Subject: a small ducted camera drone for our crews

We film at weddings, in museums and on sets, often an arm's length from people. We need a ducted 3-inch quadcopter (a "cinewhoop"), 149 mm between diagonal motors, flown through video goggles. With our partner crews we would take about 500 a year. We fly them and pay for every repair, so our bench must be able to change propellers, ducts and motors with hand tools and a soldering iron.

A wall or a sleeve that brushes its side must not meet a blade. It has to survive a hard landing of 30 N on the rim of one duct, and work out of the rain in air up to 40 °C. Without battery and action camera it should weigh no more than 307 g, which is what our risk assessment leaves for it, and fit a case compartment of 260 x 250 x 90 mm with its antennas on.

It carries an action camera of up to 160 g at the front; with straps, allow 4 N. The camera's mount has two M2 screws 26 mm apart and, 20.4 mm behind them, two M3 screws 28 mm apart. Our packs have 3 to 6 cells, weigh 100 to 220 g and end in an XT60 plug. On four cells (14.8 V) we want 5 N from each rotor for about 820 W in all.

We supply the video parts: a camera 20 mm wide and 21 mm high with M2 side holes, which must tilt by hand from 10° down to 30° up, and a transmitter of 44 x 37.8 x 19 mm, 8 W, with two antennas. Its card and USB-C port must stay reachable.

This is a premium tool; durability comes before price. We understand that you machine, cut, bend and weld metal, print, mould and rout plastics, and assemble electronics, with suppliers for castings, forgings, laminates, rubber, textiles, hardening and coating.

**Design reasoning**

**What the craft must lift and survive**

At the target mass the craft flies at 307 + 160 + 220 = 687 g, or 6.7 N. Four rotors at 5 N give 20 N, so hover needs a third of full thrust. The structural case is the landing: 30 N at a rim about 100 mm from the centre line, while the boards and posts sit 15 mm from it. That is 30 N x 85 mm = 2.6 N m through the floor of the craft. Everything else is light, down to the 4 N of the action camera.

**Making room between the ducts**

The 149 mm diagonal is given, but not how it splits. A square layout puts the rotors 105.4 mm apart both ways. With duct walls reaching 48 mm from each axis, that leaves 105.4 - 96 = 9.4 mm in the middle, and the transmitter is 19 mm thick. So I stretch the layout sideways: 118.8 mm across and 90 mm fore and aft. The bay is then 22.8 mm wide at its narrowest, and 7 mm of wall remains between the front and rear bores.

The transmitter stands on edge in the tail of this bay. Lying flat it would be 37.8 mm wide. It would have to sit on the roof, and beside the rear rotors it would overlap the bores, whose edges come within 17.9 mm of the centre line. On edge, its card faces up through a window in a printed cap and its USB-C port faces down through the floor.

The boards take the middle of the bay and the flying camera the nose. The action camera goes on the roof, so the battery hangs under the floor on two 3 mm rubber pads, held by a 16 mm strap. The strap lets the pack slide fore and aft to trim the balance. The price is that the pack is the lowest thing on the craft and meets the ground first. A punctured cell can burn, and a guard against that is still missed: a stiff tray must go under the pack inside the strap. Its size, and where it stays when the pack is off, have to be worked out, and a drop test with a 220 g pack has to prove it.

**Ducts that people can touch**

A moulded shell would be thin and light but hard, and needs a large tool for 500 craft. I rout each side's two ducts as one figure-eight block of foam, 26 mm high, with a wall of 12.5 mm outboard and 6.5 mm toward the bay. It is cored from below to save mass. The bore is 83 mm round a 78 mm propeller. The 2.5 mm tip gap gives away some of the duct's benefit, but the foam can move without touching a blade.

Seven turned standoffs pass through each block, with a 1.5 mm phenolic strip on top. The strip only holds foam down, so it needn't be metal.

**A floor that also cools**

A belly plate runs down the middle and two identical duct plates, one turned over, carry the motors. Carbon laminate is the obvious choice. I take 7075-T6 aluminium, 2.66 mm thick, which bends about like 3 mm of carbon. It takes threads, and it carries heat.

The speed controller loses about 9 W in steady flight. Two soft pads, 22 x 4 mm and 4 mm thick, lead this into the duct plates. At 6 W/mK the drop across them is at most 9 x 0.004 / (6 x 176e-6) = 34 K. Carbon laminate would spread that heat poorly. The aluminium costs about 40 g over carbon.

To win some back, the belly plate is a ladder and the rings are pierced under the foam. The plates are laser-cut, which suits these outlines without a tool. The top plate is 1.52 mm, since it carries only the action camera and the video cap. The camera's 4 N, between posts 175 mm apart, puts 6 x 115 / (8.8 x 1.52²) = 34 MPa into its narrowest rails, against a yield near 500: met.

**Rotors**

For 5 N, a 78 mm disc needs 104 W ideally, or about 160 W at 65% efficiency. At 33,000 rpm that is 46 mN m. A 1507 stator wound for 2,700 rpm/V gives 3.5 mN m per ampere, so 14 A yields 49 mN m. At that speed the back-EMF is 12.2 V, which leaves 2.6 V of the 14.8 V to drive the current. It is enough only if windings, controller, leads and pack stay under 2.6 / 14 = 0.19 ohm together, with the pack and its leads counted four times, since they carry the current of all four motors. This has to be measured.

I buy the wound stators, magnets and bearings, and turn the base, bell cap, flux ring and shaft. A catalogue motor would be simpler to buy. Here an E-clip releases the bell, so that the bench can change a 2 x 5 x 2.5 mm bearing. Thrust pulls the bell up; the clip passes it to the lower bearing, which bears on a step in the base. An O-ring under the cap takes up end float.

The propellers are moulded in polycarbonate, in two hands. An aerofoil with a 0.3 mm trailing edge has to come out alike every time. Their bores are reamed to 5 mm and sit on a turned land of 4.99 mm, under an M5 lock nut.

**Printed pieces**

The bumper, camera brackets, video cap, cradle and antenna holder are printed, since no mould would pay for them at this volume. Those beside the camera and transmitter are ASA, which stands warmth better than the PETG of the other two. The brackets and the antenna holder grip the 5 mm posts with slit sleeves.

The camera pivots on two M2 screws in its brackets. It stops against the belly plate at 15.5° down and 35° up. A 3 mm hole through the wall of each front duct lets a key reach the screw.

**Wires**

Three phase wires run from each motor along its arm, taped down, and under the foam to the speed controller. Its copper is laid for 14 A a channel. The flight controller sits above it, on silicone grommets and a 30.5 mm hole pattern. The battery leads arch over the top plate to an XT60 tucked between the right-hand ducts, mouth down over a window in the duct plate.

**Building and mending it**

The floor plates are bolted first, then cradle, posts, bumper and standoffs. Motors, boards, camera, transmitter and antennas follow, then foam, strips, top plate and cap, and the propellers last.

A propeller is one nut. A duct block needs the four top-plate screws and seven rim screws, and the battery plug fed back through the top plate. A motor has four screws from below, but its three wires are soldered under the flight controller, so the top plate and that board come off first.

**Check against the brief**

The model that follows doesn't yet have the pack tray, the fuller foam between the ducts, the carbon plates with their inserts and heat sink, the other savings in mass, or a rotor matched for 5 N. These, and the tests named here and above, hold up its release.

- Size: met. About 235 x 227 x 81 mm with antennas, against 260 x 250 x 90, once pack and action camera are off; 149 mm diagonal.
- Mass: missed. Plates and strips 120 g, motors with propellers 80, video parts 53, foam 36, screws 32, boards 22, printed pieces 16, posts and standoffs 12, leads and plug 12: about 383 g against 307. Carbon plates alone wouldn't close the gap. They must come all the same, routed, with nuts or inserts in place of tapped holes and a heat sink for the speed controller; the other 76 - 40 = 36 g, and what the new parts weigh, has to come out of plates, strips, foam and screws, since the motors may have to grow. That is at least 24% of their 120 - 40 + 36 + 32 = 148 g, and whether they can spare it must still be worked out. Fully loaded it flies at about 763 g, and hover takes some 17% more power than at 687 g.
- Thrust of 5 N a rotor: missed. My estimates run from 2.6 to 4.9 N, all below the target. The lowest still gives 10.4 N against a loaded weight of 7.5 N, which is poor control margin. Propeller and motor must be matched anew for 5 N from 820 / 4 = 205 W; a larger stator would add mass.
- Power of about 820 W: met as a limit, at 4 x 14 A x 14.8 V = 829 W. Whether it buys 5 N a rotor is for the thrust test.
- Landing of 30 N: to be tested. I estimate about 200 MPa in the lower plates, against a yield near 500, and 4 mm of bending. That is for aluminium; the carbon plates must be worked out anew and tested.
- Air at 40 °C: to be tested. In steady flight with aluminium plates the speed controller reaches 40 + 34 = 74 °C, plus the plates' own rise, which isn't known yet; with carbon ones it hangs on the heat sink, for which room in moving air must still be found. Full throttle puts about 28 W into the speed controller and is for bursts only. The motors and the transmitter, with its 8 W and no fan, belong in the same test; if the transmitter runs too hot, its cap and cradle must be opened further.
- Blades guarded from the side: met. They turn about 17 to 24 mm up the 26 mm foam; how hard a push closes the 2.5 mm tip gap is still to be tried. From above and below the ducts are open, as is usual on a cinewhoop, and a finger can get in. Whether the crews want a grille there, at a cost in thrust and mass, must be asked. The manual and a label on the craft, both still to be made, must forbid flying over people and catching it by hand, and have the XT60 pulled before anyone reaches into a duct.
- Soft contact: mostly. With lobes at the six outer screws on each side, the plate and strip would come flush with the foam, and a hard edge could touch there. So both run plain round the ducts, the plate 2 mm and the strip 4 mm behind the foam, and the strip has no tie slots, which would need such lobes. A hard knock can still press the foam back to the plate. In the notch between the two ducts the plate still stands up to 1.4 mm past the foam, where a fingertip can reach it; the foam must be left fuller there. At the tail the antennas and their holder reach past the foam and touch first. The propeller nuts stand 3 mm above the strips, and the video cap and upper antenna higher still; these and the action camera take the knock if it lands upside down.
- Camera tilt, mount, XT60, card and USB-C: met, with 15.5° down and 35° up against 10° and 30°, and mount holes 26 and 28 mm apart in rows 20.4 mm apart, though a pack slid well aft can cover the USB-C port until it is moved.
- Packs of 3 to 6 cells: met on voltage, since the capacitor stands 35 V and the converters 36 V against 25.2 V. On five and six cells the speed controller is set to limit its output to the four-cell level, 14.8 / 18.5 = 80% and 14.8 / 22.2 = 67%, or the motors would be overloaded. On three cells thrust falls roughly with the square of the voltage: the lowest estimate leaves 10.4 x (11.1 / 14.8)² = 5.9 N, too little for the 6.3 N with action camera and lightest pack. The new rotor must lift the load on three cells too.
- Repairs with hand tools and an iron: met; the motor is the slow one.
- Price: not costed. Turning our own motor parts is the item to watch.

design.py (build123d, millimetres) builds the pieces and their assembly, and ends with product, the parts list, where each made piece names the folder of its shop programs. Its other words: bodies: what moves as one, the first standing still; joins: how the copies of a body hold; joints: a tree, each at 0 in the pose drawn; holds_by: the pair that keeps a setting, or hand, or load; stops: copies that meet at the end of a range; cables: drawn only; order: each copy with the way it comes from, and how far; show: about six seconds of the product at work; carries: the load of its use; yearly: how many are made in a year; spec: the ratings, loads, sizes and flows of such a product; drives: what moves each axis; tools: tool points with their payload; balances: it walks, flies, swims or balances. Part 1 of 2:

FILE: design.py
"""Ducted 3-inch cinewhoop quadcopter, 149 mm. The nose points to -x, its left side is -y."""
import math

from build123d import *


# ---- Layout and levels
MOTOR_X, MOTOR_Y = 45, 59.4
PLATE_T, TOP_T = 2.66, 1.52
BELLY_Z, DUCT_H, STRIP_T = 3, 26, 1.5
DUCT_PLATE_Z = BELLY_Z + PLATE_T
DECK_Z = DUCT_PLATE_Z + PLATE_T
ROOF_Z = DECK_Z + DUCT_H
TOP_Z = ROOF_Z + TOP_T
NOSE_POST, TAIL_POST = (-81.7, 15), (93.5, 17.6)
CAP_FRONT_SCREW, CAP_REAR_SCREW = (55.6, 13.5), (86, 13.5)
CRADLE_SCREW, BUMPER_SCREW = (76, 15), (-79.5, 5)
MOUNT_HOLE_M2, MOUNT_HOLE_M3 = (-55.6, 13), (-35.2, 14)  # for the action camera's mount
PRESS_NUT_D, PRESS_NUT_FLANGE = 3.2, (4.5, 1)
STACK_HALF = 15.25  # 30.5 mm flight stack pattern
M2_CLEAR, M3_CLEAR = 2.2, 3.2
M2_PRINTED, M25_PRINTED, PRINT_PLAY = 2.4, 2.9, 0.3

# ---- Ducts, rim strips and duct plates; angles count from the fore-and-aft line, outward
BORE_R, FOAM_R, FOAM_BAY_R, FOAM_END_Y = 41.5, 54, 48, 20
WAIST_Y, WAIST_HALF, WAIST_SCREW_Y = 30.4, 5.5, 24.3
RIM_IN_R, RIM_R, RIM_SCREW_R = 43, 50, 47.3  # the strip's edge, like the ring's, stays behind the foam, but for the notch at the waist
RIM_ANGLES, STRIP_END = (105, 60, 0), -21
RING_IN_R, RING_R, RING_BAY_R, RING_END = 41.2, 52, 44.2, -45
PAD_R, SPOKE_W, ARM_W = 10.5, 5, 7
EAR_R, EAR_FLARE, EAR_ROOT_R = 4, 22, 10
PLUG_PLAY, PLUG_WAY_R = 1, 2  # the pack's XT60 comes up through a window in the web between the stack ears
RAIL, BRIDGE_W, RING_SOLID, WAIST_SOLID_Y = 1.5, 6, -10, 4  # outboard of these the rings are pierced under the foam, and run as two rails
WIRE_WAY_W, WIRE_WAY_H = 8, 2.5
CORE_W, CORE_H, CORE_ARCS = 6.5, 20, [(-34, -10), (10, 50), (70, 95), (115, 130)]  # the foam is cored from below; from angle, to angle
RELIEF_POCKET, KEY_HOLE_D = (6.5, 3.5), 3  # room in the foam for screw tips and nuts under the top plate, and a way to the camera's screws
M2, M25, M3 = (2, 0.4, 1.6), (2.5, 0.45, 2.05), (3, 0.5, 2.5)  # diameter, pitch, tapping drill
POST_D, STANDOFF_D, SPACER_CHAMFER = 5, 3.5, 0.2
POST_TAP, POST_DRILL, STANDOFF_TAP, STANDOFF_DRILL = 7.5, 10, 7, 9
TAPE_R, TAPE_T, PHASE_WIRE_D = (14, 38), 0.2, 1.3

# ---- Plates: the right half of each outline as x, y, corner radius
TOP_EDGE = [(-69.3, 0, 0), (-69.3, 4.2, 8), (-76.5, 10, 12), (-86.7, 10, 4.8), (-86.7, 20, 4.8), (-64, 20, 12), (-45, 14.4, 42),
            (-27, 20.6, 11), (-17, 17, 8), (17, 17, 8), (27, 20.6, 11), (45, 14.4, 42), (64, 20, 12), (86, 20, 20), (95.6, 23, 4),
            (99.4, 10.5, 1.5), (91, 9.5, 4), (91, 0, 0)]
TOP_WINDOWS = [
    [(-63.7, 0, 0), (-63.7, 6, 12), (-71, 13, 2), (-67, 17, 4), (-62.6, 15.4, 3), (-61.4, 9, 3), (-54, 8.2, 3.5), (-51.2, 0, 0)],
    [(-47.8, 0, 0), (-49, 6.8, 0.9), (-46.2, 6.8, 0), (-46.2, 12.4, 5.3), (-35.4, 12.4, 5.3), (-35.4, 6.8, 0), (-32.2, 6.8, 0.9), (-32.2, 0, 0)],
    [(-27.6, 0, 0), (-27.6, 6.8, 0.9), (-23.6, 6.8, 0), (-23.6, 18.4, 2.6), (-9, 0, 0)],
    [(9, 0, 0), (23.6, 18.4, 2.6), (23.6, 6.8, 0), (34.6, 6.8, 0.9), (34.6, 0, 0)],
    [(40.8, 0, 0), (40.8, 10.3, 0.9), (86.2, 10.3, 0.9), (86.2, 0, 0)]]
TOP_ROUND_D, STRAP_SLOT_AT, STRAP_SLOT = 13.6, (71, 14), (19, 2.4)
TOP_CHAMFER = 0.25  # on both faces, where hands, straps and the battery leads meet the edges
NOSE_X, NOSE_CORNER = -93, (-84.6, 20.4)
BELLY_HALF, BELLY_OPEN = 11.5, 17.6  # over and between its rails
STRAP_HALF, STRAP_OPEN = 9.5, 13.6  # the same under the stack, where the strap passes between rail and duct plate
BELLY_EDGE = [(NOSE_X, 0, 0), (*NOSE_CORNER, 1.5), (-74, 20.4, 1.5), (-72.5, 14, 4), (-58, 14, 8), (-52, BELLY_HALF, 8),
              (-20, BELLY_HALF, 3), (-18.7, 18.7, 3.3), (-11.8, 18.7, 3.3), (-10.5, STRAP_HALF, 1.5),
              (10.5, STRAP_HALF, 1.5), (11.8, 18.7, 3.3), (18.7, 18.7, 3.3), (20, BELLY_HALF, 3),
              (72, BELLY_HALF, 2), (72.6, 18.4, 3), (79.4, 18.4, 3), (80, BELLY_HALF, 1.5),
              (86.5, BELLY_HALF, 1.5), (90, 21.6, 3.6), (98.4, 21.6, 3.6), (95, 8, 4), (95, 0, 0)]  # behind the nose
BELLY_WINDOWS = [(-76, -57.5, 22), (-54.8, -19.5, BELLY_OPEN), (-11, 11, STRAP_OPEN), (19.5, 38.8, BELLY_OPEN), (41.5, 86, BELLY_OPEN)]  # from x, to x, width
BUMPER_WALL, BUMPER_END_X = 2.4, -75
BUMPER_CLEAR_D, BUMPER_SINK = 6.6, (5.3, 1.6)  # the sole clears the nose screws' heads, and sinks its own
PACK_PAD, PACK_STRAP = (8, 22), (16, 1.2)  # the pack hangs under the belly plate, on two pads as high as the bumper's sole

# ---- Motor, size 1507; heights count from its foot
BELL_D, FLANGE_T, TUBE_D, CAP_UNDER = 20, 3, 6.5, 13.9
SHOULDER_D, TUBE_BORE = 7.6, 4.2
MOTOR_PCD, VENT_D, VENT_R, WIRE_NOTCH_W = 12, 3.5, 7, 5  # four M2 on a 12 mm circle
STATOR_D, STATOR_H, STATOR_Z, TEETH, TOOTH_W, YOKE_D = 15, 7, 5.2, 9, 1.4, 8.2  # 9 teeth
POLES, AIR_GAP, MAGNET_W, MAGNET_T = 12, 0.2, 3.6, 1.4
RING_Z, RING_TOP, RING_BORE = 4, 13.8, 18.6
SPIGOT_H, CAP_RECESS_D, CAP_RIM_TOP, SEAT_D, SEAT_Z = 2.8, 17, 14.8, 9, 16.5
COMB_SLOT_W, MAGNET_TOP = MAGNET_W + 0.08, STATOR_Z + STATOR_H  # the spigot ends in a comb that spaces and seats the magnets
PUTTY = 0.6
CAP_SPOKES, CAP_SPOKE_W, CAP_WINDOW_R = 3, 2, (4.8, 8.4)
STUB_D, STUB_TOP, STUB_PITCH, RELIEF_D, RELIEF_Z = 5, 30.5, 0.8, 3.8, (21.6, 23.2)  # M5 propeller shaft
STUB_LAND_D = 4.99  # centres the propeller's reamed bore
BEARING_BORE, BEARING_D, BEARING_W, BEARING_SEAT_D, SHIM_T = 2, 5, 2.5, 4.99, 0.3  # MR52ZZ in an N7 seat
SHAFT_D, SHAFT_HEAD_D, SHAFT_END, SHAFT_TOP, CLIP_D, CLIP_T, GROOVE_W = 2, 2.02, -1.4, 19, 1.5, 0.4, 0.5
PRELOAD_CORD, PRELOAD_GAP = 1, 0.78  # an O-ring under the cap takes up the end float and preloads the bearings
SHIM_D = 3.5  # one over the clip, and one under the O-ring, which it keeps off the bearing's shield
TUBE_TOP, GROOVE_Z = CAP_UNDER - PRELOAD_GAP - SHIM_T, -SHIM_T - CLIP_T
GLUE_PLAY, CHAMFER, THIN_CHAMFER, STUB_CHAMFER = 0.04, 0.3, 0.2, 0.6
REAMED_TO, PILOT_D, PILOT_TO = SHAFT_TOP + 0.3, 1.8, SHAFT_TOP + 1  # the shaft's hole in the cap
SHAFT_NOSE_D = 1.6  # the nose stops on the hole's flat floor

# ---- Propeller: station, leading edge y and z, trailing edge y and z, thickness, and that of the trailing edge
PROP_D, HUB_D, HUB_H, HUB_BORE, BLADES, CAMBER, ROOT_R = 78, 10.6, 7.2, 5, 3, 0.05, 0.8
BLADE = [(2.8, 2, 4.3, -2.6, 2.4, 3, 1.6), (7.5, 6.4, 5.4, -2.1, 1.5, 2.8, 1), (12, 11.2, 6.4, -1.2, 0.8, 2.2, 0.6), (17, 14.2, 6.6, -0.9, 0.6, 1.8, 0.4),
         (22.5, 12.2, 6.2, -1.4, 0.6, 1.3, 0.35), (28.5, 8.6, 5.3, -2.5, 0.6, 1.1, 0.3), (34, 6, 4.4, -3.8, 0.6, 1, 0.3), (39.5, 4.2, 3.6, -5.3, 0.6, 1, 0.3)]
AFT_T, AFT_TAPER = 1.3, 1  # the section stays a millimetre thick, so that it fills, until it tapers to the trailing edge
NUT_H, NUT_RING_D, NUT_RING_Z, NUT_LIP = 6.8, 6.6, 5, 0.3

# Rotors: name, side along x and y, hand (1: anticlockwise from above), angle of a blade, angle of a bell spoke
ROTORS = [("front left", -1, -1, -1, 139, 40), ("front right", -1, 1, 1, 46, 75), ("rear right", 1, 1, -1, 130, 80), ("rear left", 1, -1, 1, 74, 55)]

# ---- Camera and its brackets
CAMERA_PIVOT, CAMERA_TILT, CAMERA_TILT_RANGE = (-74, 0, 17.1), 20, (-15.5, 35)
CAMERA_W, CAMERA_H, CAMERA_FRONT, CAMERA_BACK = 20, 21, -4.5, 10.5
LENS_D, LENS_FRONT = 15.6, -15
BRACKET_H, BRACKET_T, SLEEVE_D, WASHER_T = 12, 2.2, 8, 0.3
SLEEVE_BORE, SLEEVE_SLIT = 4.9, 1.2

# ---- Video unit, its cradle and cap
UNIT_X, UNIT_L, UNIT_W, UNIT_H, UNIT_TOP = 41.5, 44, 19, 37.8, 49.6
UNIT_Z, UNIT_END = UNIT_TOP - UNIT_H, UNIT_X + UNIT_L
HARNESS_AT, CAMERA_LEAD_AT, MMCX_AT = (-3, 19), (4, 27), (4.2, 26)  # y, z
CAP_X, CAP_END, CAP_W, CAP_TOP, CAP_SKIRT_Z, CAP_NOSE_Z = 41, 89.5, 22.4, 52.2, 48.2, 45.2
CAP_LEGS, CAP_WINDOWS, CAP_WINDOW_W = [(51.5, 57), (81, CAP_END)], [(44.2, 48), (50.6, 54.4), (57.2, 83.8)], 16.6
LUG_D, LUG_H, CAP_ROOT_R = 5.4, 5.2, 2.5
CRADLE_W, CRADLE_WALL, CRADLE_FOOT, CRADLE_TOP, CRADLE_SIDES = 22, 1.8, 3, 15, (66, 80)
UNIT_PAD, UNIT_PAD_SQUEEZED = (6, 16, 4), 2.8  # two sponge pads press the unit against the cap's roof
UNIT_PAD_Z = UNIT_Z - UNIT_PAD_SQUEEZED

# ---- Antenna holder and antennas: where the stem begins, its way, its straight length, and how far along it its sleeve starts
HOLDER_SIDE = [(96.5, DECK_Z), (99, DECK_Z), (99, 12), (117, 33), (109, 46.4), (99.8, TOP_Z), (99.8, ROOF_Z - PRINT_PLAY), (96.5, ROOF_Z - PRINT_PLAY)]
HOLDER_ROOM = [(95, 15), (97.5, 15), (112.5, 33), (106.5, 43.6), (95, 43.6)]
HOLDER_RIDGE_HALF, HOLDER_FRONT_HALF, HOLDER_ROOM_W = 5.5, 11, 10.4
HOLDER_BAND = 6  # each sleeve grips its post with two bands
STEM_D, RADOME_D, RADOME_H = 2.5, 13.4, 14.6
STEM_HOLE, STEM_SLEEVE = 4, (2.2, 4.3, 6)
UPPER_ANTENNA = ((109.6, 1.2, 32.4), (0.35, -0.3, 0.89), 34, 2.3)
LOWER_ANTENNA = ((102.5, -3, 22.5), (0.67, 0.37, -0.64), 9, 0)
LOWER_BEND, LOWER_END = (18, 33), 1.2  # radius and angle by which the lower stem turns nearly level, and its length beyond

# ---- Boards, in the craft's x and y
BOARD_W, BOARD_T, BOARD_R, GROMMET_HOLE = 36.6, 1.6, 3, 4
GROMMET_D, GROMMET_SHORT, GROMMET_LONG, STACK_NUT_H = 5.6, 1.6, 2.8, 2.4
ESC_Z = DECK_Z + STACK_NUT_H + GROMMET_SHORT
FC_Z = ESC_Z + BOARD_T + 2 * GROMMET_LONG
TAB_END, TAB_W = 31.5, 22
PHASE_X, PHASE_Y, PHASE_HOLE = (1.95, 5.85, 9.75), 16.3, 1.4
BATTERY_PAD, BATTERY_HOLE = (28, 7.6), 2.8
CAN_X, CAN_D, CAN_H, CAN_PITCH, CAN_HOLE = 24.7, 10, 20, 5, 0.9
RIBBON_X, RIBBON_WAYS, VIDEO_SOCKET_AT, VIDEO_WAYS = -15.2, 9, (13.6, -4), 6  # JST SH, 1 mm pitch
XT60_AT, XT60_SIZE = (0, 24.6, DECK_Z + 0.6), (15.5, 8, 16)
THERMAL_PAD = (22, 4, 4)  # between each row of low-side transistors and its duct plate
THERMAL_PAD_Y = STACK_HALF - EAR_R + THERMAL_PAD[1] / 2

LOW = (Align.CENTER, Align.CENTER, Align.MIN)
HIGH = (Align.CENTER, Align.CENTER, Align.MAX)


# ================================================================ helpers
def polar(r, angle, centre=(0, 0)):
    return centre[0] + r * math.cos(math.radians(angle)), centre[1] + r * math.sin(math.radians(angle))


def both(x, y):
    """A place and its twin on the other side."""
    return [(x, y), (x, -y)]


def symmetric(half, end_radius=1):
    """A face from its right half; an end on the centre line is rounded where it makes a corner."""
    def end(p, neighbour):
        return [] if p[0] == neighbour[0] else [(p[0], 0, end_radius)]
    right = half[1:-1]
    corners = end(half[0], right[0]) + right + end(half[-1], right[-1]) + [(x, -y, r) for x, y, r in reversed(right)]
    with BuildSketch() as face:
        Polygon(*[c[:2] for c in reversed(corners)], align=None)
        for x, y, r in corners:
            if r:
                fillet(face.vertices().sort_by_distance((x, y, 0))[0], r)
    return face.sketch


def corners_of(sketch, inside):
    """The sharp vertices of a flat face: the inside corners, or the outside ones."""
    face, found = sketch.face(), []
    for v in face.vertices():
        ways = [e.tangent_at(0) if (e @ 0 - Vector(v)).length < 1e-5 else -e.tangent_at(1) for e in face.edges() if v in e.vertices()]
        if len(ways) == 2 and ways[0].get_angle(ways[1]) < 175 and face.is_inside(Vector(v) + (ways[0] + ways[1]).normalized() * 0.1) != inside:
            found.append(v)
    return found


def turned(points):
    """The half section of a round piece, from r, z points."""
    with BuildSketch(Plane.XZ) as section:
        Polygon(*points, align=None)
    return section.sketch


def drill_point(d):
    return d / 2 / math.tan(math.radians(59))


def outer_edge(r, end_angle, waist=WAIST_Y):
    """Draws an edge of radius r from the waist round the rear duct to an angle, and returns its end."""
    centre = (MOTOR_X, 0)
    start, end = (MOTOR_X - math.sqrt(r ** 2 - waist ** 2), waist), polar(r, end_angle, centre)
    Line((0, waist), start)
    ThreePointArc(start, polar(r, 60, centre), end)
    return end


def in_duct(x, y):
    """A place on the craft's right side, from the middle of the right duct block."""
    return x, y - MOTOR_Y


RIM_SCREWS = [(s * x, y) for s in (-1, 1) for x, y in (polar(RIM_SCREW_R, a, (MOTOR_X, 0)) for a in RIM_ANGLES)] + [(0, WAIST_SCREW_Y)]
CAP_PLACES = both(*CAP_FRONT_SCREW) + both(*CAP_REAR_SCREW)
RELIEF_PLACES = [in_duct(*p) for p in (MOUNT_HOLE_M2, MOUNT_HOLE_M3, CAP_FRONT_SCREW)]
KEY_HOLE_AT = (*in_duct(CAMERA_PIVOT[0], FOAM_END_Y), CAMERA_PIVOT[2] - DECK_Z)
STACK_HOLES = [(sx * STACK_HALF, sy * STACK_HALF) for sx in (-1, 1) for sy in (-1, 1)]
MOTOR_HOLES = [polar(MOTOR_PCD / 2, 45 + 90 * k) for k in range(4)]
VENTS = [polar(VENT_R, 90 * k) for k in (1, 2, 3)]


def toward_hub(sx, sy=1):
    """The angle at which a motor's arm and wires leave for the middle of the craft."""
    return math.degrees(math.atan2(-sy * MOTOR_Y, -sx * MOTOR_X))


# ================================================================ plates and foam
def make_top_plate():
    with BuildPart() as plate:
        with BuildSketch():
            add(symmetric(TOP_EDGE))
            for window in TOP_WINDOWS:
                add(symmetric(window), mode=Mode.SUBTRACT)
            Circle(TOP_ROUND_D / 2, mode=Mode.SUBTRACT)
            with Locations(*both(*STRAP_SLOT_AT)):
                SlotOverall(*STRAP_SLOT, mode=Mode.SUBTRACT)
        extrude(amount=TOP_T)
        chamfer(plate.edges().filter_by(Plane.XY), TOP_CHAMFER)
        with Locations(*both(*NOSE_POST), *both(*TAIL_POST)):
            Hole(M3_CLEAR / 2)
        with Locations(*both(*MOUNT_HOLE_M3)):
            Hole(M3[0] / 2)
        with Locations(*both(*MOUNT_HOLE_M2)):
            Hole(M2[0] / 2)
        with Locations(*CAP_PLACES):
            Hole(PRESS_NUT_D / 2)
    return plate.part


def make_belly_plate():
    """A ladder whose rungs join the duct plates; the pack's strap goes round its rails, between the stack's ears."""
    with BuildPart() as plate:
        with BuildSketch():
            add(symmetric(BELLY_EDGE, 3))
            for x0, x1, width in BELLY_WINDOWS:
                with Locations(((x0 + x1) / 2, 0)):
                    RectangleRounded(x1 - x0, width, 3, mode=Mode.SUBTRACT)
        extrude(amount=PLATE_T)
        with Locations(*both(*NOSE_POST), *both(*TAIL_POST), *STACK_HOLES):
            Hole(M3_CLEAR / 2)
        with Locations(*both(*CRADLE_SCREW)):
            Hole(M2_CLEAR / 2)
        with Locations(*both(*BUMPER_SCREW)):
            Hole(M25[0] / 2)
    return plate.part


def make_rim_strip():
    centre = (MOTOR_X, 0)
    with BuildPart() as strip:
        with BuildSketch() as outline:
            with BuildLine():
                Line(outer_edge(RIM_R, STRIP_END), polar(RIM_IN_R, STRIP_END, centre))
                ThreePointArc(*[polar(RIM_IN_R, a, centre) for a in (STRIP_END, 90, 180)])
                Line(polar(RIM_IN_R, 180, centre), (0, 0))
                mirror(about=Plane.YZ)
            make_face()
            fillet(corners_of(outline.sketch_local, True) + corners_of(outline.sketch_local, False), 1.4)
        extrude(amount=STRIP_T)
        with Locations(*RIM_SCREWS):
            Hole(M2_CLEAR / 2)
    return strip.part


def ear(screw, centre):
    """An ear that flares from a screw to the ring round centre."""
    way = math.degrees(math.atan2(screw[1] - centre[1], screw[0] - centre[0]))
    left, right = (polar(EAR_R, way + s * (90 - EAR_FLARE), screw) for s in (1, -1))
    length = math.dist(screw, centre) - RING_IN_R + EAR_R
    with BuildSketch() as face:
        Polygon(right, left, polar(-length, way - EAR_FLARE, left), polar(-length, way + EAR_FLARE, right), align=None)
        with Locations(screw):
            Circle(EAR_R)
    return face.sketch


def ring_windows():
    """The windows that lighten the rings and the waist between them, bridged at each standoff."""
    with BuildSketch() as windows:
        with BuildLine():
            end = outer_edge(RING_R - RAIL, RING_END, WAIST_Y - RAIL)
            Line(end, (0, end[1]))
            mirror(about=Plane.YZ)
        make_face()
        with Locations((0, WAIST_SCREW_Y)):
            Rectangle(MOTOR_X, BRIDGE_W, mode=Mode.SUBTRACT)
        with Locations((0, WAIST_SOLID_Y)):
            Rectangle(2 * MOTOR_X, FOAM_R, align=(Align.CENTER, Align.MAX), mode=Mode.SUBTRACT)
        for sx in (-1, 1):
            with Locations((sx * MOTOR_X, 0)):
                Circle(RING_IN_R + RAIL, mode=Mode.SUBTRACT)
                Rectangle(2 * FOAM_R, FOAM_R, rotation=sx * RING_SOLID, align=(Align.MIN if sx > 0 else Align.MAX, Align.MAX), mode=Mode.SUBTRACT)
                for angle in RIM_ANGLES:
                    Rectangle(2 * FOAM_R, BRIDGE_W, rotation=90 + sx * (angle - 90), align=(Align.MIN, Align.CENTER), mode=Mode.SUBTRACT)
        fillet([v for face in windows.faces() for v in corners_of(face, False)], 0.9)
    return windows.sketch


def make_duct_plate():
    """Two guard rings with their spokes and motor pads; the left plate is the right one turned over."""
    centre = (MOTOR_X, 0)
    stack, nose, tail = in_duct(STACK_HALF, STACK_HALF), in_duct(*NOSE_POST), in_duct(*TAIL_POST)
    web_edge = stack[1] - EAR_R  # the web between the stack ears takes the speed controller's heat
    with BuildPart() as plate:
        with BuildSketch() as outline:
            with BuildLine():
                Line(outer_edge(RING_R, RING_END), polar(RING_BAY_R, RING_END, centre))
                bay = ThreePointArc(*[polar(RING_BAY_R, a, centre) for a in (RING_END, -90, toward_hub(1))])
                Polyline(bay @ 1, stack, (stack[0], web_edge), (0, web_edge), (0, WAIST_Y))
            make_face()
            add(ear(stack, centre))
            mirror(about=Plane.YZ)
            add([ear(nose, (-MOTOR_X, 0)), ear(tail, centre)])
            for sx in (-1, 1):
                with Locations((sx * MOTOR_X, 0)):
                    Circle(RING_IN_R, mode=Mode.SUBTRACT)
                    Circle(PAD_R)
                    for angle, width in ((RIM_ANGLES[0], SPOKE_W), (RIM_ANGLES[2], SPOKE_W), (toward_hub(1), ARM_W)):
                        Rectangle(RIM_IN_R, width, rotation=90 + sx * (angle - 90), align=(Align.MIN, Align.CENTER))
            roots = ShapeList(corners_of(outline.sketch_local, True))
            fillet([roots.sort_by_distance(polar(RING_R, 90 + sx * (RING_END - 75), (sx * MOTOR_X, 0)))[0] for sx in (-1, 1)], EAR_ROOT_R)
            fillet(corners_of(outline.sketch_local, True), 1.8)
            fillet(corners_of(outline.sketch_local, False), 1.4)
            add(ring_windows(), mode=Mode.SUBTRACT)
            with Locations(in_duct(*XT60_AT[:2])):
                RectangleRounded(XT60_SIZE[0] + 2 * PLUG_PLAY, XT60_SIZE[1] + 2 * PLUG_PLAY, PLUG_WAY_R, mode=Mode.SUBTRACT)
        extrude(amount=PLATE_T)
        with Locations(nose, tail, stack, (-stack[0], stack[1])):
            Hole(M3_CLEAR / 2)
        with Locations(*RIM_SCREWS):
            Hole(M2_CLEAR / 2)
        for sx in (-1, 1):
            with Locations(Location((sx * MOTOR_X, 0), toward_hub(sx))):
                Hole(BEARING_D / 2)  # room for the shaft's clip
                with Locations(*MOTOR_HOLES):
                    Hole(M2_CLEAR / 2)
                with Locations(*VENTS):  # air for the windings
                    Hole(VENT_D / 2)
    return plate.part


def duct_outline():
    with BuildSketch() as outline:
        with Locations((MOTOR_X, 0)):
            Circle(FOAM_R)
        with Locations(in_duct(0, FOAM_END_Y)):
            Rectangle(200, 20, align=(Align.CENTER, Align.MAX), mode=Mode.SUBTRACT)
        Rectangle(2 * MOTOR_X, FOAM_R, align=(Align.CENTER, Align.MAX), mode=Mode.SUBTRACT)
        with Locations((MOTOR_X, 0)):
            Circle(FOAM_BAY_R)
        Rectangle(WAIST_HALF, WAIST_Y, align=(Align.MIN, Align.MIN))
        mirror(about=Plane.YZ)
        Polygon((-WAIST_HALF, WAIST_Y), (WAIST_HALF, WAIST_Y), (13, 50), (-13, 50), align=None, mode=Mode.SUBTRACT)
        fillet(corners_of(outline.sketch_local, True), 4.5)
        fillet(corners_of(outline.sketch_local, False), 3)
        with Locations((-MOTOR_X, 0), (MOTOR_X, 0)):
            Circle(BORE_R, mode=Mode.SUBTRACT)
    return outline.sketch


def duct_cores():
    with BuildSketch() as cores:
        for start, end in CORE_ARCS:
            SlotArc(Edge.make_circle((BORE_R + FOAM_R) / 2, Plane((MOTOR_X, 0)), start, end), CORE_W)
        mirror(about=Plane.YZ)
    return cores.sketch


def make_duct_block():
    """The right side's."""
    with BuildPart() as block:
        extrude(duct_outline(), amount=DUCT_H)
        with Locations(*RIM_SCREWS):
            Hole(STANDOFF_D / 2)
        extrude(duct_cores(), amount=CORE_H, mode=Mode.SUBTRACT)
        with Locations(*[(x, y, DUCT_H) for x, y in RELIEF_PLACES]):
            Hole(RELIEF_POCKET[0] / 2, RELIEF_POCKET[1])
        with Locations(Plane(KEY_HOLE_AT, z_dir=(0, 1, 0))):
            Cylinder(KEY_HOLE_D / 2, FOAM_END_Y, align=LOW, mode=Mode.SUBTRACT)
        for sx in (-1, 1):  # the phase wires pass under the wall
            with Locations(Location((sx * MOTOR_X, 0), toward_hub(sx))):
                Box(FOAM_R, WIRE_WAY_W, WIRE_WAY_H, align=(Align.MIN, Align.CENTER, Align.MIN), mode=Mode.SUBTRACT)
    return block.part


def make_left_duct_block():
    with BuildPart() as block:
        add(mirror(make_duct_block(), Plane.XZ, mode=Mode.PRIVATE))
    return block.part


def spacer(d, size, tapped, drilled):
    """A round spacer as high as the ducts, tapped at both ends."""
    major, _, core = size
    end = [(0, drilled + drill_point(core)), (core / 2, drilled), (core / 2, tapped), (major / 2, tapped), (major / 2, 0),
           (d / 2 - SPACER_CHAMFER, 0), (d / 2, SPACER_CHAMFER)]
    with BuildPart() as part:
        revolve(turned(end + [(r, DUCT_H - z) for r, z in reversed(end)]), Axis.Z)
    return part.part


def make_post():
    return spacer(POST_D, M3, POST_TAP, POST_DRILL)


def make_standoff():
    return spacer(STANDOFF_D, M2, STANDOFF_TAP, STANDOFF_DRILL)


# ================================================================ motor
def wire_notch():
    with BuildSketch() as notch:
        with Locations((BELL_D / 2, 0)):
            SlotCenterToCenter(WIRE_NOTCH_W, WIRE_NOTCH_W)
    return notch.sketch


def make_motor_base():
    """Foot and bearing tube; the wires leave along +x."""
    seat, bore, tube, rim, c = BEARING_SEAT_D / 2, TUBE_BORE / 2, TUBE_D / 2, BELL_D / 2, CHAMFER
    with BuildPart() as base:
        revolve(turned([(seat + c, 0), (rim - c, 0), (rim, c), (rim, FLANGE_T - c), (rim - c, FLANGE_T), (SHOULDER_D / 2, FLANGE_T),
                        (SHOULDER_D / 2, STATOR_Z), (tube, STATOR_Z), (tube, TUBE_TOP - THIN_CHAMFER), (tube - THIN_CHAMFER, TUBE_TOP),
                        (seat + c, TUBE_TOP), (seat, TUBE_TOP - c), (seat, TUBE_TOP - BEARING_W), (bore, TUBE_TOP - BEARING_W),
                        (bore, BEARING_W), (seat, BEARING_W), (seat, c)]), Axis.Z)
        with Locations(*MOTOR_HOLES):
            Hole(M2[0] / 2, FLANGE_T)
        with Locations(*VENTS):
            Hole(VENT_D / 2, FLANGE_T)
        extrude(wire_notch(), amount=FLANGE_T, mode=Mode.SUBTRACT)
    return base.part


def bell_windows():
    with BuildSketch() as windows:
        Circle(CAP_WINDOW_R[1])
        Circle(CAP_WINDOW_R[0], mode=Mode.SUBTRACT)
        with PolarLocations(BELL_D / 4, CAP_SPOKES):
            Rectangle(BELL_D / 2, CAP_SPOKE_W, mode=Mode.SUBTRACT)
        fillet(windows.vertices(), 1.3)
    return windows.sketch


def comb_slot():
    with BuildSketch() as slot:
        with Locations(((CAP_RECESS_D + RING_BORE) / 4, 0)):
            SlotCenterToCenter(MAGNET_T, COMB_SLOT_W)
    return slot.sketch


def make_bell_cap():
    """Spoked cap with the magnets' comb, the propeller's seat and the M5 stub; the shaft is pressed home in its reamed hole."""
    spigot, hole, land, stub, rim, c = (RING_BORE - GLUE_PLAY) / 2, SHAFT_D / 2, STUB_LAND_D / 2, STUB_D / 2, BELL_D / 2, CHAMFER
    with BuildPart() as cap:
        revolve(turned([(0, PILOT_TO), (PILOT_D / 2, PILOT_TO), (PILOT_D / 2, REAMED_TO), (hole, REAMED_TO), (hole, CAP_UNDER),
                        (CAP_RECESS_D / 2, CAP_UNDER), (CAP_RECESS_D / 2, RING_TOP - SPIGOT_H), (spigot - THIN_CHAMFER, RING_TOP - SPIGOT_H),
                        (spigot, RING_TOP - SPIGOT_H + THIN_CHAMFER), (spigot, RING_TOP), (rim, RING_TOP), (rim, CAP_RIM_TOP - c), (rim - c, CAP_RIM_TOP),
                        (CAP_RECESS_D / 2, CAP_RIM_TOP), (SEAT_D / 2, SEAT_Z), (land, SEAT_Z), (land, RELIEF_Z[0]), (RELIEF_D / 2, RELIEF_Z[0]),
                        (RELIEF_D / 2, RELIEF_Z[1]), (stub, RELIEF_Z[1]), (stub, STUB_TOP - STUB_CHAMFER), (stub - STUB_CHAMFER, STUB_TOP),
                        (0, STUB_TOP)]), Axis.Z)
        extrude(bell_windows(), amount=SEAT_Z, mode=Mode.SUBTRACT)
        with BuildSketch():
            with PolarLocations(0, POLES):
                add(comb_slot())
        extrude(amount=MAGNET_TOP, mode=Mode.SUBTRACT)
    return cap.part


def make_flux_ring():
    with BuildPart() as ring:
        revolve(turned([(RING_BORE / 2, RING_Z), (BELL_D / 2 - THIN_CHAMFER, RING_Z), (BELL_D / 2, RING_Z + THIN_CHAMFER), (BELL_D / 2, RING_TOP),
                        (RING_BORE / 2 + THIN_CHAMFER, RING_TOP), (RING_BORE / 2, RING_TOP - THIN_CHAMFER)]), Axis.Z)
    return ring.part


def make_shaft():
    """Its head is oversize, for the press fit in the cap. From the nose to the groove's lower wall it sets the O-ring's squeeze."""
    r, head, nose = SHAFT_D / 2, SHAFT_HEAD_D / 2, SHAFT_NOSE_D / 2
    with BuildPart() as shaft:
        revolve(turned([(0, SHAFT_END), (r - THIN_CHAMFER, SHAFT_END), (r, SHAFT_END + THIN_CHAMFER), (r, GROOVE_Z), (CLIP_D / 2, GROOVE_Z),
                        (CLIP_D / 2, GROOVE_Z + GROOVE_W), (r, GROOVE_Z + GROOVE_W), (r, CAP_UNDER), (head, CAP_UNDER), (head, SHAFT_TOP - 2 * CHAMFER),
                        (nose, SHAFT_TOP), (nose, PILOT_TO), (0, PILOT_TO)]), Axis.Z)
    return shaft.part


def make_stator():
    with BuildPart() as stator:
        with BuildSketch(Plane.XY.offset(STATOR_Z)):
            Circle(STATOR_D / 2)
            Circle(STATOR_D / 2 - 0.55, mode=Mode.SUBTRACT)
            with PolarLocations(STATOR_D / 2, TEETH, 180 / TEETH):
                Rectangle(2, 1, mode=Mode.SUBTRACT)
            with PolarLocations(STATOR_D / 2 - 2, TEETH):
                Rectangle(3.4, TOOTH_W)
            Circle(YOKE_D / 2)
            Circle((TUBE_D + GLUE_PLAY) / 2, mode=Mode.SUBTRACT)
        extrude(amount=STATOR_H)
    return stator.part


def make_winding():
    """Nine coils, thicker toward the shoes, and the ring of their links under the stack."""
    middle = STATOR_Z + STATOR_H / 2
    with BuildPart() as coil:
        for start, length, build in ((4.2, 1.1, 0.75), (5.3, 1.3, 1.15)):
            with BuildSketch(Plane.YZ.offset(start)):
                with Locations((0, middle)):
                    RectangleRounded(TOOTH_W + 2 * build, STATOR_H + 2 * build + 0.3, build + 0.4)
                    Rectangle(TOOTH_W, STATOR_H, mode=Mode.SUBTRACT)
            extrude(amount=length)
    with BuildPart() as winding:
        with PolarLocations(0, TEETH):
            add(coil.part)
        revolve(turned([(4.4, STATOR_Z - 1.1), (5, STATOR_Z - 1.1), (5, STATOR_Z - 0.5), (4.4, STATOR_Z - 0.5)]), Axis.Z)
    return winding.part


def make_magnet():
    with BuildPart() as magnet:
        Box(MAGNET_T, MAGNET_W, STATOR_H, align=(Align.MIN, Align.CENTER, Align.MIN))
    return magnet.part


def washer(bore, d, height):
    with BuildPart() as ring:
        Cylinder(d / 2, height, align=LOW)
        Hole(bore / 2)
    return ring.part


def make_outer_ring():
    with BuildPart() as ring:
        add(washer(3.9, BEARING_D, BEARING_W))
        chamfer(ring.edges().filter_by(GeomType.CIRCLE).group_by(SortBy.RADIUS)[-1], 0.15)
    return ring.part


def make_inner_ring():
    return washer(BEARING_BORE, 3.7, BEARING_W)


def make_shim():
    return washer(SHAFT_D + 0.05, SHIM_D, SHIM_T)


def make_preload_ring():
    """Drawn free, into the cap and the shim on the upper bearing's inner ring."""
    with BuildPart() as ring:
        Torus((SHAFT_D + PRELOAD_CORD) / 2, PRELOAD_CORD / 2)
    return ring.part


def make_balancing_putty():
    # it is laid in the bell's skirt where the balancing machine asks for it, and drawn as an even bead
    return washer(RING_BORE - 2 * PUTTY, RING_BORE, PUTTY)


def make_arm_tape():
    """Binds the three phase wires to an arm; in the motor's axes."""
    half, wires = ARM_W / 2, 1.7 * PHASE_WIRE_D
    with BuildPart() as tape:
        with BuildSketch(Plane.YZ.offset(TAPE_R[0])):
            inside = Polygon((-half, -PLATE_T), (half, -PLATE_T), (half, 0), (wires, PHASE_WIRE_D + 0.3), (-wires, PHASE_WIRE_D + 0.3), (-half, 0), align=None)
            offset(amount=TAPE_T)
            add(inside, mode=Mode.SUBTRACT)
        extrude(amount=TAPE_R[1] - TAPE_R[0])
    return tape.part


def make_clip():
    with BuildPart() as clip:
        Cylinder(2, CLIP_T, align=LOW)
        Hole(CLIP_D / 2)
        Box(2, 1.3, CLIP_T, align=(Align.MIN, Align.CENTER, Align.MIN), mode=Mode.SUBTRACT)
    return clip.part


# ================================================================ propeller
def blade_point(row, angle):
    """A point of a blade's aerofoil, by its angle from the leading edge over the back; the nose is round and the trailing edge fine."""
    x, lead_y, lead_z, trail_y, trail_z, thick, tail = row
    chord, u, rise = Vector(0, lead_y - trail_y, lead_z - trail_z), (1 + math.cos(math.radians(angle))) / 2, math.sin(math.radians(angle))
    aft = tail + max(AFT_T - tail, 0) * math.tanh(u * chord.length / AFT_TAPER)
    upright = 1.3 * thick * chord.length / chord.Y * u * rise + aft * (1 - u) ** 2 * math.tanh(4 * rise)
    return Vector(x, trail_y, trail_z) + chord * u + Vector(0, 0, CAMBER * chord.Y * rise ** 2 + upright / 2)


def blade_section(row):
    return Face(Wire([Edge.make_spline([blade_point(row, a - 90) for a in range(0, 360, 15)], periodic=True, parameters=list(range(25)))]))


def make_propeller_ccw():
    with BuildPart() as blade:
        loft([blade_section(row) for row in BLADE])
        Cylinder(PROP_D / 2, 3 * HUB_H, rotation=(0, 0, 180), mode=Mode.INTERSECT)
    with BuildPart() as propeller:
        Cone(HUB_D / 2, HUB_D / 2 - 0.1, HUB_H, rotation=(0, 0, 75), align=LOW)
        with PolarLocations(0, BLADES):
            add(blade.part)
        fillet([e for root in propeller.faces().filter_by(GeomType.CONE)[0].inner_wires() for e in root.edges()], ROOT_R)
        Hole(HUB_BORE / 2)  # a push fit on an M5 propeller shaft
    return propeller.part


def make_propeller_cw():
    with BuildPart() as propeller:
        add(mirror(make_propeller_ccw(), Plane.XZ, mode=Mode.PRIVATE))
    return propeller.part


# ================================================================ printed pieces
def make_bumper():
    """A shoe over the belly plate's nose, on two screws of its own; the nose posts' screws bear on the plate."""
    def plan(grow):
        lean = math.atan2(NOSE_CORNER[0] - NOSE_X, NOSE_CORNER[1])
        y = NOSE_CORNER[1] + grow
        tip = NOSE_X - grow / math.cos(lean)
        return [(tip, 0, 0), (tip + y * math.tan(lean), y, 1.5 + grow), (BUMPER_END_X + 5, y, 0), (BUMPER_END_X + 5, 0, 0)]
    with BuildPart() as bumper:
        extrude(symmetric(plan(BUMPER_WALL), 5), amount=DUCT_PLATE_Z)
        fillet(bumper.edges().group_by(Axis.Z)[-1], 1)
        chamfer(bumper.edges().group_by(Axis.Z)[0], 0.8)
        split(bisect_by=Plane.YZ.offset(BUMPER_END_X), keep=Keep.BOTTOM)
        with BuildSketch(Plane.XY.offset(BELLY_Z)):
            add(symmetric(plan(PRINT_PLAY), 3))
        extrude(amount=PLATE_T, mode=Mode.SUBTRACT)
        with Locations(*both(*NOSE_POST)):
            Hole(BUMPER_CLEAR_D / 2, BELLY_Z)
        with Locations(*[Location((*p, 0), (180, 0, 0)) for p in both(*BUMPER_SCREW)]):
            CounterBoreHole(M25_PRINTED / 2, BUMPER_SINK[0] / 2, BUMPER_SINK[1], BELLY_Z)
    return bumper.part


def make_camera_bracket():
    """A slit sleeve for the nose post, at the origin, with an arm along the camera's flank; turned over, it serves the other side."""
    reach, flank = CAMERA_PIVOT[0] - NOSE_POST[0], CAMERA_W / 2 - NOSE_POST[1]
    with BuildPart() as bracket:
        with BuildSketch():
            Circle(SLEEVE_D / 2)
            Polygon((0, -SLEEVE_D / 2), (3, flank), (reach + 3.5, flank), (reach + 3.5, flank + BRACKET_T), (4.5, flank + BRACKET_T), (3, 0), (0, 0), align=None)
            Circle(SLEEVE_BORE / 2, mode=Mode.SUBTRACT)
            Rectangle(SLEEVE_D, SLEEVE_SLIT, rotation=60, align=(Align.MIN, Align.CENTER), mode=Mode.SUBTRACT)
        extrude(amount=BRACKET_H)
        with BuildSketch(Plane.XZ):
            with Locations((reach, CAMERA_PIVOT[2] - DECK_Z), (reach, BRACKET_H - CAMERA_PIVOT[2] + DECK_Z)):
                Circle(M2_PRINTED / 2)
        extrude(amount=-flank, mode=Mode.SUBTRACT)
    return bracket.part


def span(x0, x1, width, z0, z1, mode=Mode.ADD):
    """A block across the centre line."""
    with Locations((x0, 0, z0)):
        Box(x1 - x0, width, z1 - z0, align=(Align.MIN, Align.CENTER, Align.MIN), mode=mode)


def make_video_cap():
    inside = UNIT_W + 2 * PRINT_PLAY
    with BuildPart() as cap:
        span(CAP_X, CAP_END, CAP_W, TOP_Z, CAP_TOP)
        fillet(cap.edges().filter_by(Axis.Z), 1.2)
        chamfer(cap.edges().group_by(Axis.Z)[-1], 0.9)
        span(UNIT_X + 3 - PRINT_PLAY, UNIT_END + PRINT_PLAY, inside, TOP_Z, UNIT_TOP, Mode.SUBTRACT)
        with BuildSketch(Plane.XZ):  # open under the nose and between the legs
            for x0, x1, z in ((CAP_X - CAP_ROOT_R, CAP_LEGS[0][0], CAP_NOSE_Z), (CAP_LEGS[0][1], CAP_LEGS[1][0], CAP_SKIRT_Z)):
                with Locations((x0, z)):
                    RectangleRounded(x1 - x0, z, CAP_ROOT_R, align=(Align.MIN, Align.MAX))
        extrude(amount=CAP_W, both=True, mode=Mode.SUBTRACT)
        with BuildSketch(Plane.YZ.offset(UNIT_END)):  # an arch for the cooling air
            with Locations((0, CAP_NOSE_Z)):
                RectangleRounded(inside - 4, CAP_TOP, 5, align=(Align.CENTER, Align.MAX))
        extrude(amount=CAP_END - UNIT_END, mode=Mode.SUBTRACT)
        for x0, x1 in CAP_WINDOWS:
            span(x0, x1, CAP_WINDOW_W, UNIT_TOP, CAP_TOP, Mode.SUBTRACT)
        with BuildSketch(Plane.XY.offset(TOP_Z)):
            for x, y in (CAP_FRONT_SCREW, CAP_REAR_SCREW):
                with Locations((x, y)):
                    Circle(LUG_D / 2)
                    Rectangle(LUG_D, y - inside / 2, align=(Align.CENTER, Align.MAX))
            mirror(about=Plane.XZ)
        extrude(amount=LUG_H)
        with Locations(*[(x, y, TOP_Z + LUG_H) for x, y in CAP_PLACES]):
            Hole(M2_PRINTED / 2, LUG_H)
    return cap.part


def make_video_cradle():
    """Carries the video unit over the belly plate, open at its USB-C port."""
    x0, x1, inside = UNIT_X - PRINT_PLAY, UNIT_END + PRINT_PLAY, UNIT_W + 2 * PRINT_PLAY
    with BuildPart() as cradle:
        span(x0 - CRADLE_WALL, x1 + CRADLE_WALL, CRADLE_W, DUCT_PLATE_Z, CRADLE_TOP)
        span(*CRADLE_SIDES, inside + 2 * CRADLE_WALL, DUCT_PLATE_Z, CRADLE_TOP)
        with BuildSketch(Plane.XY.offset(DUCT_PLATE_Z)):
            with Locations((CRADLE_SCREW[0], 0)):
                SlotCenterToCenter(2 * CRADLE_SCREW[1], LUG_D, rotation=90)
        extrude(amount=CRADLE_FOOT)
        span(x0, x1, inside, UNIT_PAD_Z, CRADLE_TOP, Mode.SUBTRACT)
        span(x0, CRADLE_SIDES[0], CRADLE_W, UNIT_PAD_Z, CRADLE_TOP, Mode.SUBTRACT)
        span(CRADLE_SIDES[1], x1, CRADLE_W, UNIT_PAD_Z, CRADLE_TOP, Mode.SUBTRACT)
        span(x0 + UNIT_PAD[0] + 2, x1 - UNIT_PAD[0] - 2, inside - 2.4, DUCT_PLATE_Z, UNIT_Z, Mode.SUBTRACT)
        with Locations(*both(*CRADLE_SCREW)):
            Hole(M2_PRINTED / 2, CRADLE_TOP)
    return cradle.part


def along(antenna):
    """z along the stem, x level."""
    return Plane(antenna[0], x_dir=Vector(0, 0, 1).cross(Vector(antenna[1])), z_dir=antenna[1])


def make_antenna_holder():
    ridge, top, front = (Vector(x, y, z) for (x, z), y in zip(HOLDER_SIDE[3:6], (HOLDER_RIDGE_HALF, HOLDER_RIDGE_HALF, HOLDER_FRONT_HALF)))
    cheek = Plane(top, z_dir=(ridge - top).cross(front - top))
    with BuildPart() as room:
        with BuildSketch(Plane.XZ):
            Polygon(*HOLDER_ROOM, align=None)
        extrude(amount=HOLDER_ROOM_W, both=True)
        with BuildSketch(Plane.YZ):
            with Locations((0, HOLDER_ROOM[-1][1])):
                RectangleRounded(HOLDER_ROOM_W, 40, HOLDER_ROOM_W / 2 - 0.5, align=(Align.CENTER, Align.MAX))
        extrude(amount=HOLDER_SIDE[3][0], mode=Mode.INTERSECT)
    with BuildPart() as hollow:  # wider under the top plate
        with BuildSketch(Plane.XZ):
            Polygon(*HOLDER_ROOM[:2], (109, 29), (105, ROOF_Z), (HOLDER_ROOM[0][0], 24), align=None)
        extrude(amount=-HOLDER_FRONT_HALF)
        split(bisect_by=cheek.offset(-2), keep=Keep.BOTTOM)
    with BuildPart() as holder:
        with BuildSketch(Plane.XZ):
            Polygon(*HOLDER_SIDE, align=None)
        extrude(amount=-TAIL_POST[1])
        split(bisect_by=cheek, keep=Keep.BOTTOM)
        add(hollow.part, mode=Mode.SUBTRACT)
        with BuildSketch(Plane.XY.offset(DECK_Z)):  # slit sleeve over the tail post
            with Locations(TAIL_POST):
                Circle(SLEEVE_D / 2)
            Polygon((TAIL_POST[0], TAIL_POST[1] - 3), (HOLDER_SIDE[0][0], 10), (HOLDER_SIDE[1][0], 10), (TAIL_POST[0] + SLEEVE_D / 2 - 0.5, TAIL_POST[1]), align=None)
        extrude(amount=DUCT_H - PRINT_PLAY)
        with Locations(TAIL_POST):
            Hole(SLEEVE_BORE / 2, ROOF_Z)
            Box(SLEEVE_D, SLEEVE_SLIT, ROOF_Z, rotation=(0, 0, 180), align=(Align.MIN, Align.CENTER, Align.MIN), mode=Mode.SUBTRACT)
        with Locations((TAIL_POST[0] + 1, TAIL_POST[1], DECK_Z + HOLDER_BAND)):  # open between the bands
            Box(SLEEVE_D, 2 * SLEEVE_D, DUCT_H - PRINT_PLAY - 2 * HOLDER_BAND, align=(Align.MAX, Align.CENTER, Align.MIN), mode=Mode.SUBTRACT)
        mirror(about=Plane.XZ)
        add(room.part, mode=Mode.SUBTRACT)
        with Locations(along(UPPER_ANTENNA), along(LOWER_ANTENNA)):
            Cylinder(STEM_HOLE / 2, 20, align=LOW, mode=Mode.SUBTRACT)
    return holder.part


# ================================================================ boards
def board_blank():
    with BuildSketch() as outline:
        RectangleRounded(BOARD_W, BOARD_W, BOARD_R)
    return outline.sketch


def make_speed_controller():
    with BuildPart() as board:
        with BuildSketch() as outline:
            add(board_blank())
            RectangleRounded(TAB_END, TAB_W, 1.5, align=(Align.MIN, Align.CENTER))
            fillet(corners_of(outline.sketch_local, True), 1)
        extrude(amount=BOARD_T)
        with Locations(*STACK_HOLES):
            Hole(GROMMET_HOLE / 2)
        with Locations(*[p for x in PHASE_X for p in both(x, PHASE_Y) + both(-x, PHASE_Y)]):
            Hole(PHASE_HOLE / 2)
        with Locations(*both(*BATTERY_PAD)):
            Hole(BATTERY_HOLE / 2)
        with Locations(*both(CAN_X, CAN_PITCH / 2)):
            Hole(CAN_HOLE / 2)
    return board.part


def make_flight_controller():
    with BuildPart() as board:
        extrude(board_blank(), amount=BOARD_T)
        with Locations(*STACK_HOLES):
            Hole(GROMMET_HOLE / 2)
    return board.part

# ================================================================ bought units
def make_camera_body():
    """Looks along -x; the origin is its pivot."""
    h = CAMERA_H / 2
    with BuildPart() as body:
        with BuildSketch(Plane.YZ.offset(CAMERA_FRONT)):
            RectangleRounded(CAMERA_W, CAMERA_H, 2)
        extrude(amount=CAMERA_BACK - CAMERA_FRONT)
        chamfer(body.faces().sort_by(Axis.X)[-1].edges(), 1.8)
        with BuildSketch(Plane.XY.offset(h - 0.5)):  # cooling ribs
            with Locations((CAMERA_FRONT + 7.5, 0)), GridLocations(1, 2.2, 1, 7):
                Rectangle(11, 1)
        extrude(amount=0.5, mode=Mode.SUBTRACT)
        with BuildSketch(Plane.YZ.offset(CAMERA_FRONT)):  # sunk case screws
            with Locations((-7.3, h - 2.7), (7.3, 2.7 - h)):
                Circle(1.7)
                Circle(1.2, mode=Mode.SUBTRACT)
                RegularPolygon(0.6, 6)
        extrude(amount=1, mode=Mode.SUBTRACT)
        with Locations(Plane.XZ.offset(CAMERA_W / 2), Plane.ZX.offset(CAMERA_W / 2)):
            Hole(1, 4)
        with Locations(Plane.YZ.offset(CAMERA_FRONT)):
            Cylinder(6.5, 3.5, align=HIGH)
    return body.part


def make_lens_barrel():
    with BuildPart() as barrel:
        with Locations(Plane.YZ.offset(LENS_FRONT)):
            Cylinder(LENS_D / 2, CAMERA_FRONT - 3.5 - LENS_FRONT, align=LOW)
        chamfer(barrel.edges().filter_by(GeomType.CIRCLE), 0.5)
        with Locations(Plane.YZ.offset(LENS_FRONT + 2)):  # seam of the front ring
            add(washer(LENS_D - 0.4, LENS_D + 1, 0.3), mode=Mode.SUBTRACT)
        with Locations(Plane.YZ.offset(LENS_FRONT)):
            Cylinder(LENS_D / 2 - 1, 1, align=LOW, mode=Mode.SUBTRACT)
    return barrel.part


def make_lens_glass():
    r = LENS_D / 2 - 1
    with BuildPart() as glass:
        with BuildSketch():
            with BuildLine():
                Polyline((LENS_FRONT - 1.2, 0), (LENS_FRONT + 1, 0), (LENS_FRONT + 1, r), (LENS_FRONT, r))
                TangentArc((LENS_FRONT - 1.2, 0), (LENS_FRONT, r), tangent=(0, 1))
            make_face()
        revolve(axis=Axis.X)
    return glass.part


def make_video_unit():
    """On edge, card slot up; the origin is under the middle of its front face."""
    with BuildPart() as unit:
        with BuildSketch(Plane.XZ):
            Polygon((0, 0), (UNIT_L, 0), (UNIT_L, UNIT_H), (3, UNIT_H), (3, UNIT_H - 4.5), (0, UNIT_H - 9), align=None)
        extrude(amount=UNIT_W / 2, both=True)
        with BuildSketch(Plane.XZ) as groove:  # upright fins at the front
            Polygon((-1, UNIT_H - 18), (1.4, UNIT_H - 18), (1.4, UNIT_H - 9.5), (4.4, UNIT_H - 5), (4.4, UNIT_H - 4), (-1, UNIT_H - 4), align=None)
        with GridLocations(1, 2.8, 1, 6):
            add(extrude(groove.sketch, amount=0.75, both=True, mode=Mode.PRIVATE), mode=Mode.SUBTRACT)
        with Locations((UNIT_L / 2 + 1.5, UNIT_W / 2, UNIT_H / 2)), Locations(*[(0, 0, 2.4 * k) for k in range(-6, 8)]):
            Box(UNIT_L - 4, 2.4, 1.2, mode=Mode.SUBTRACT)  # lengthwise fins on the right
        with BuildSketch(Plane.XY.offset(UNIT_H)):
            with Locations((31.5, 1.5)):
                Rectangle(12.5, 1.4)  # microSD
        extrude(amount=-4, mode=Mode.SUBTRACT)
        with BuildSketch(Plane.XY.offset(UNIT_H)):
            with Locations(((UNIT_L + 3) / 2, 0)):  # seams between the middle shell and the two covers
                with GridLocations(1, UNIT_W - 7, 1, 2):
                    Rectangle(UNIT_L - 3, 0.4)
            with Locations((32, -2.8), (40.5, -3.4)):
                Circle(1)  # link button and lamp
            with Locations((19, 0)), GridLocations(1, 2.8, 1, 5):
                Rectangle(5, 1.2)
        extrude(amount=-0.6, mode=Mode.SUBTRACT)
        with BuildSketch():
            with Locations((UNIT_L / 2, 0)):
                SlotOverall(8.4, 2.6)  # USB-C
        extrude(amount=6, mode=Mode.SUBTRACT)
        with Locations((0, HARNESS_AT[0], HARNESS_AT[1] - UNIT_Z)):
            Box(6, VIDEO_WAYS + 1, 2, mode=Mode.SUBTRACT)
        with Locations(*[Plane((UNIT_L, y, MMCX_AT[1] - UNIT_Z), z_dir=(1, 0, 0)) for y in (-MMCX_AT[0], MMCX_AT[0])]):
            Hole(1.2, 3)
    return unit.part


def antenna(stem):
    with BuildPart() as part:
        with Locations((0, 0, stem + 3)):
            Cylinder(RADOME_D / 2, RADOME_H, align=LOW)
        fillet(part.edges().filter_by(GeomType.CIRCLE), 2.2)
        revolve(turned([(0, 0), (STEM_D / 2, 0), (STEM_D / 2, stem - 1), (3.2, stem + 0.5), (3.6, stem + 3), (0, stem + 3)]), Axis.Z)
    return part.part


def make_upper_antenna():
    return antenna(UPPER_ANTENNA[2])


def make_lower_antenna():
    """Its pliable stem leaves the holder along z and bends toward y."""
    with BuildPart() as part:
        with BuildLine(Plane.YZ) as path:
            Line((0, 0), (0, LOWER_ANTENNA[2]))
            JernArc((0, LOWER_ANTENNA[2]), (0, 1), LOWER_BEND[0], -LOWER_BEND[1])
        with BuildSketch():
            Circle(STEM_D / 2)
        sweep(path=path.wire())
        with Locations(Plane(path.wire() @ 1, z_dir=path.wire() % 1)):
            add(antenna(LOWER_END))
    return part.part


def make_unit_pad():
    """Drawn free, into the video unit."""
    with BuildPart() as pad:
        Box(*UNIT_PAD, align=LOW)
    return pad.part


def make_thermal_pad():
    """Drawn free, as high as the bare board; the transistors sink into it."""
    with BuildPart() as pad:
        Box(*THERMAL_PAD, align=LOW)
    return pad.part


def make_pack_pad():
    with BuildPart() as pad:
        with BuildSketch():
            RectangleRounded(*PACK_PAD, 2)
        extrude(amount=BELLY_Z)
    return pad.part


def make_pack_strap():
    # it opens to go round the pack; without one it is drawn shut on the belly plate's rails, less its free end
    width, t = PACK_STRAP
    with BuildPart() as strap:
        with BuildSketch(Plane.YZ):
            RectangleRounded(2 * (STRAP_HALF + t), PLATE_T + 2 * t, t)
            Rectangle(2 * STRAP_HALF, PLATE_T, mode=Mode.SUBTRACT)
        extrude(amount=width / 2, both=True)
    return strap.part


def make_antenna_sleeve():
    """Tube 2 x 4, swollen by the stem; drawn into stem and holder, on which it presses."""
    return washer(*STEM_SLEEVE)


def make_antenna_plug():
    with BuildPart() as plug:
        revolve(turned([(0, -3), (1.2, -3), (1.2, 0), (1.8, 0), (1.8, 2.5), (1.2, 2.5), (1.2, 5), (0, 5)]), Axis.Z)
    return plug.part


def make_capacitor():
    with BuildPart() as can:
        Cylinder(CAN_D / 2 - 0.2, CAN_H, align=LOW)
        with Locations((0, 0, CAN_H)):  # vent score
            Box(7, 0.3, 0.3, mode=Mode.SUBTRACT)
            Box(0.3, 7, 0.3, mode=Mode.SUBTRACT)
        with Locations(*both(0, CAN_PITCH / 2)):
            Cylinder(0.3, BOARD_T + 1, align=HIGH)
    return can.part


def make_capacitor_sleeve():
    return washer(CAN_D - 0.4, CAN_D, CAN_H)


def socket(ways):
    """JST SH socket with its mouth toward -x; the origin is under its middle."""
    with BuildPart() as part:
        Box(4.25, ways + 2, 2.9, align=LOW)
        with Locations((-2.125, 0, 1.45)):
            Box(6, ways + 1, 2, mode=Mode.SUBTRACT)
    return part.part


def plug(ways):
    """JST SH housing; the origin is where it enters the socket, and the wires leave toward -x."""
    with BuildPart() as part:
        Box(3, ways + 1, 2.04, align=(Align.MIN, Align.CENTER, Align.CENTER))
        Box(1.6, ways + 2, 2.6, align=(Align.MAX, Align.CENTER, Align.CENTER))
    return part.part


def make_ribbon_socket():
    return socket(RIBBON_WAYS)


def make_ribbon_plug():
    return plug(RIBBON_WAYS)


def make_video_socket():
    return socket(VIDEO_WAYS)


def make_video_plug():
    return plug(VIDEO_WAYS)


def make_battery_plug():
    """XT60, mouth down."""
    length, width, height = XT60_SIZE
    with BuildPart() as part:
        with BuildSketch() as section:
            Rectangle(length, width)
            chamfer(section.vertices().group_by(Axis.X)[0], 2.6)
        extrude(amount=height)
        with BuildSketch():
            offset(section.sketch, -0.8, kind=Kind.INTERSECTION)
            with GridLocations(7.2, 1, 2, 1):
                Circle(1.75, mode=Mode.SUBTRACT)
        extrude(amount=7.5, mode=Mode.SUBTRACT)
    return part.part


def make_grommet():
    """The board lies from z = 0 to its thickness; the long flange is above."""
    r, neck = GROMMET_D / 2, GROMMET_HOLE / 2
    with BuildPart() as grommet:
        revolve(turned([(1.5, -GROMMET_SHORT), (r, -GROMMET_SHORT), (r, 0), (neck, 0), (neck, BOARD_T), (r, BOARD_T), (r, BOARD_T + GROMMET_LONG),
                        (1.5, BOARD_T + GROMMET_LONG)]), Axis.Z)
    return grommet.part


# ================================================================ screws and nuts
def screw(head, d, length, key, key_depth):
    """A socket screw from its head's half section, which ends on the shank."""
    top = head[0][1]
    with BuildPart() as part:
        revolve(turned([(0, top), *head, (d / 2, 0.12 * d - length), (0.38 * d, -length), (0, -length)]), Axis.Z)
        with BuildSketch(Plane.XY.offset(top)):
            RegularPolygon(key / 2, 6, major_radius=False)
        extrude(amount=-key_depth, mode=Mode.SUBTRACT)
    return part.part


def cap_screw(length):
    return screw([(1.72, 2), (1.9, 1.8), (1.9, 0), (1, 0)], 2, length, 1.5, 1.1)


def button_screw(length):
    return screw([(1.3, 1.65), (2, 1.25), (2.6, 0.66), (2.85, 0.25), (2.85, 0), (1.5, 0)], 3, length, 2, 1)
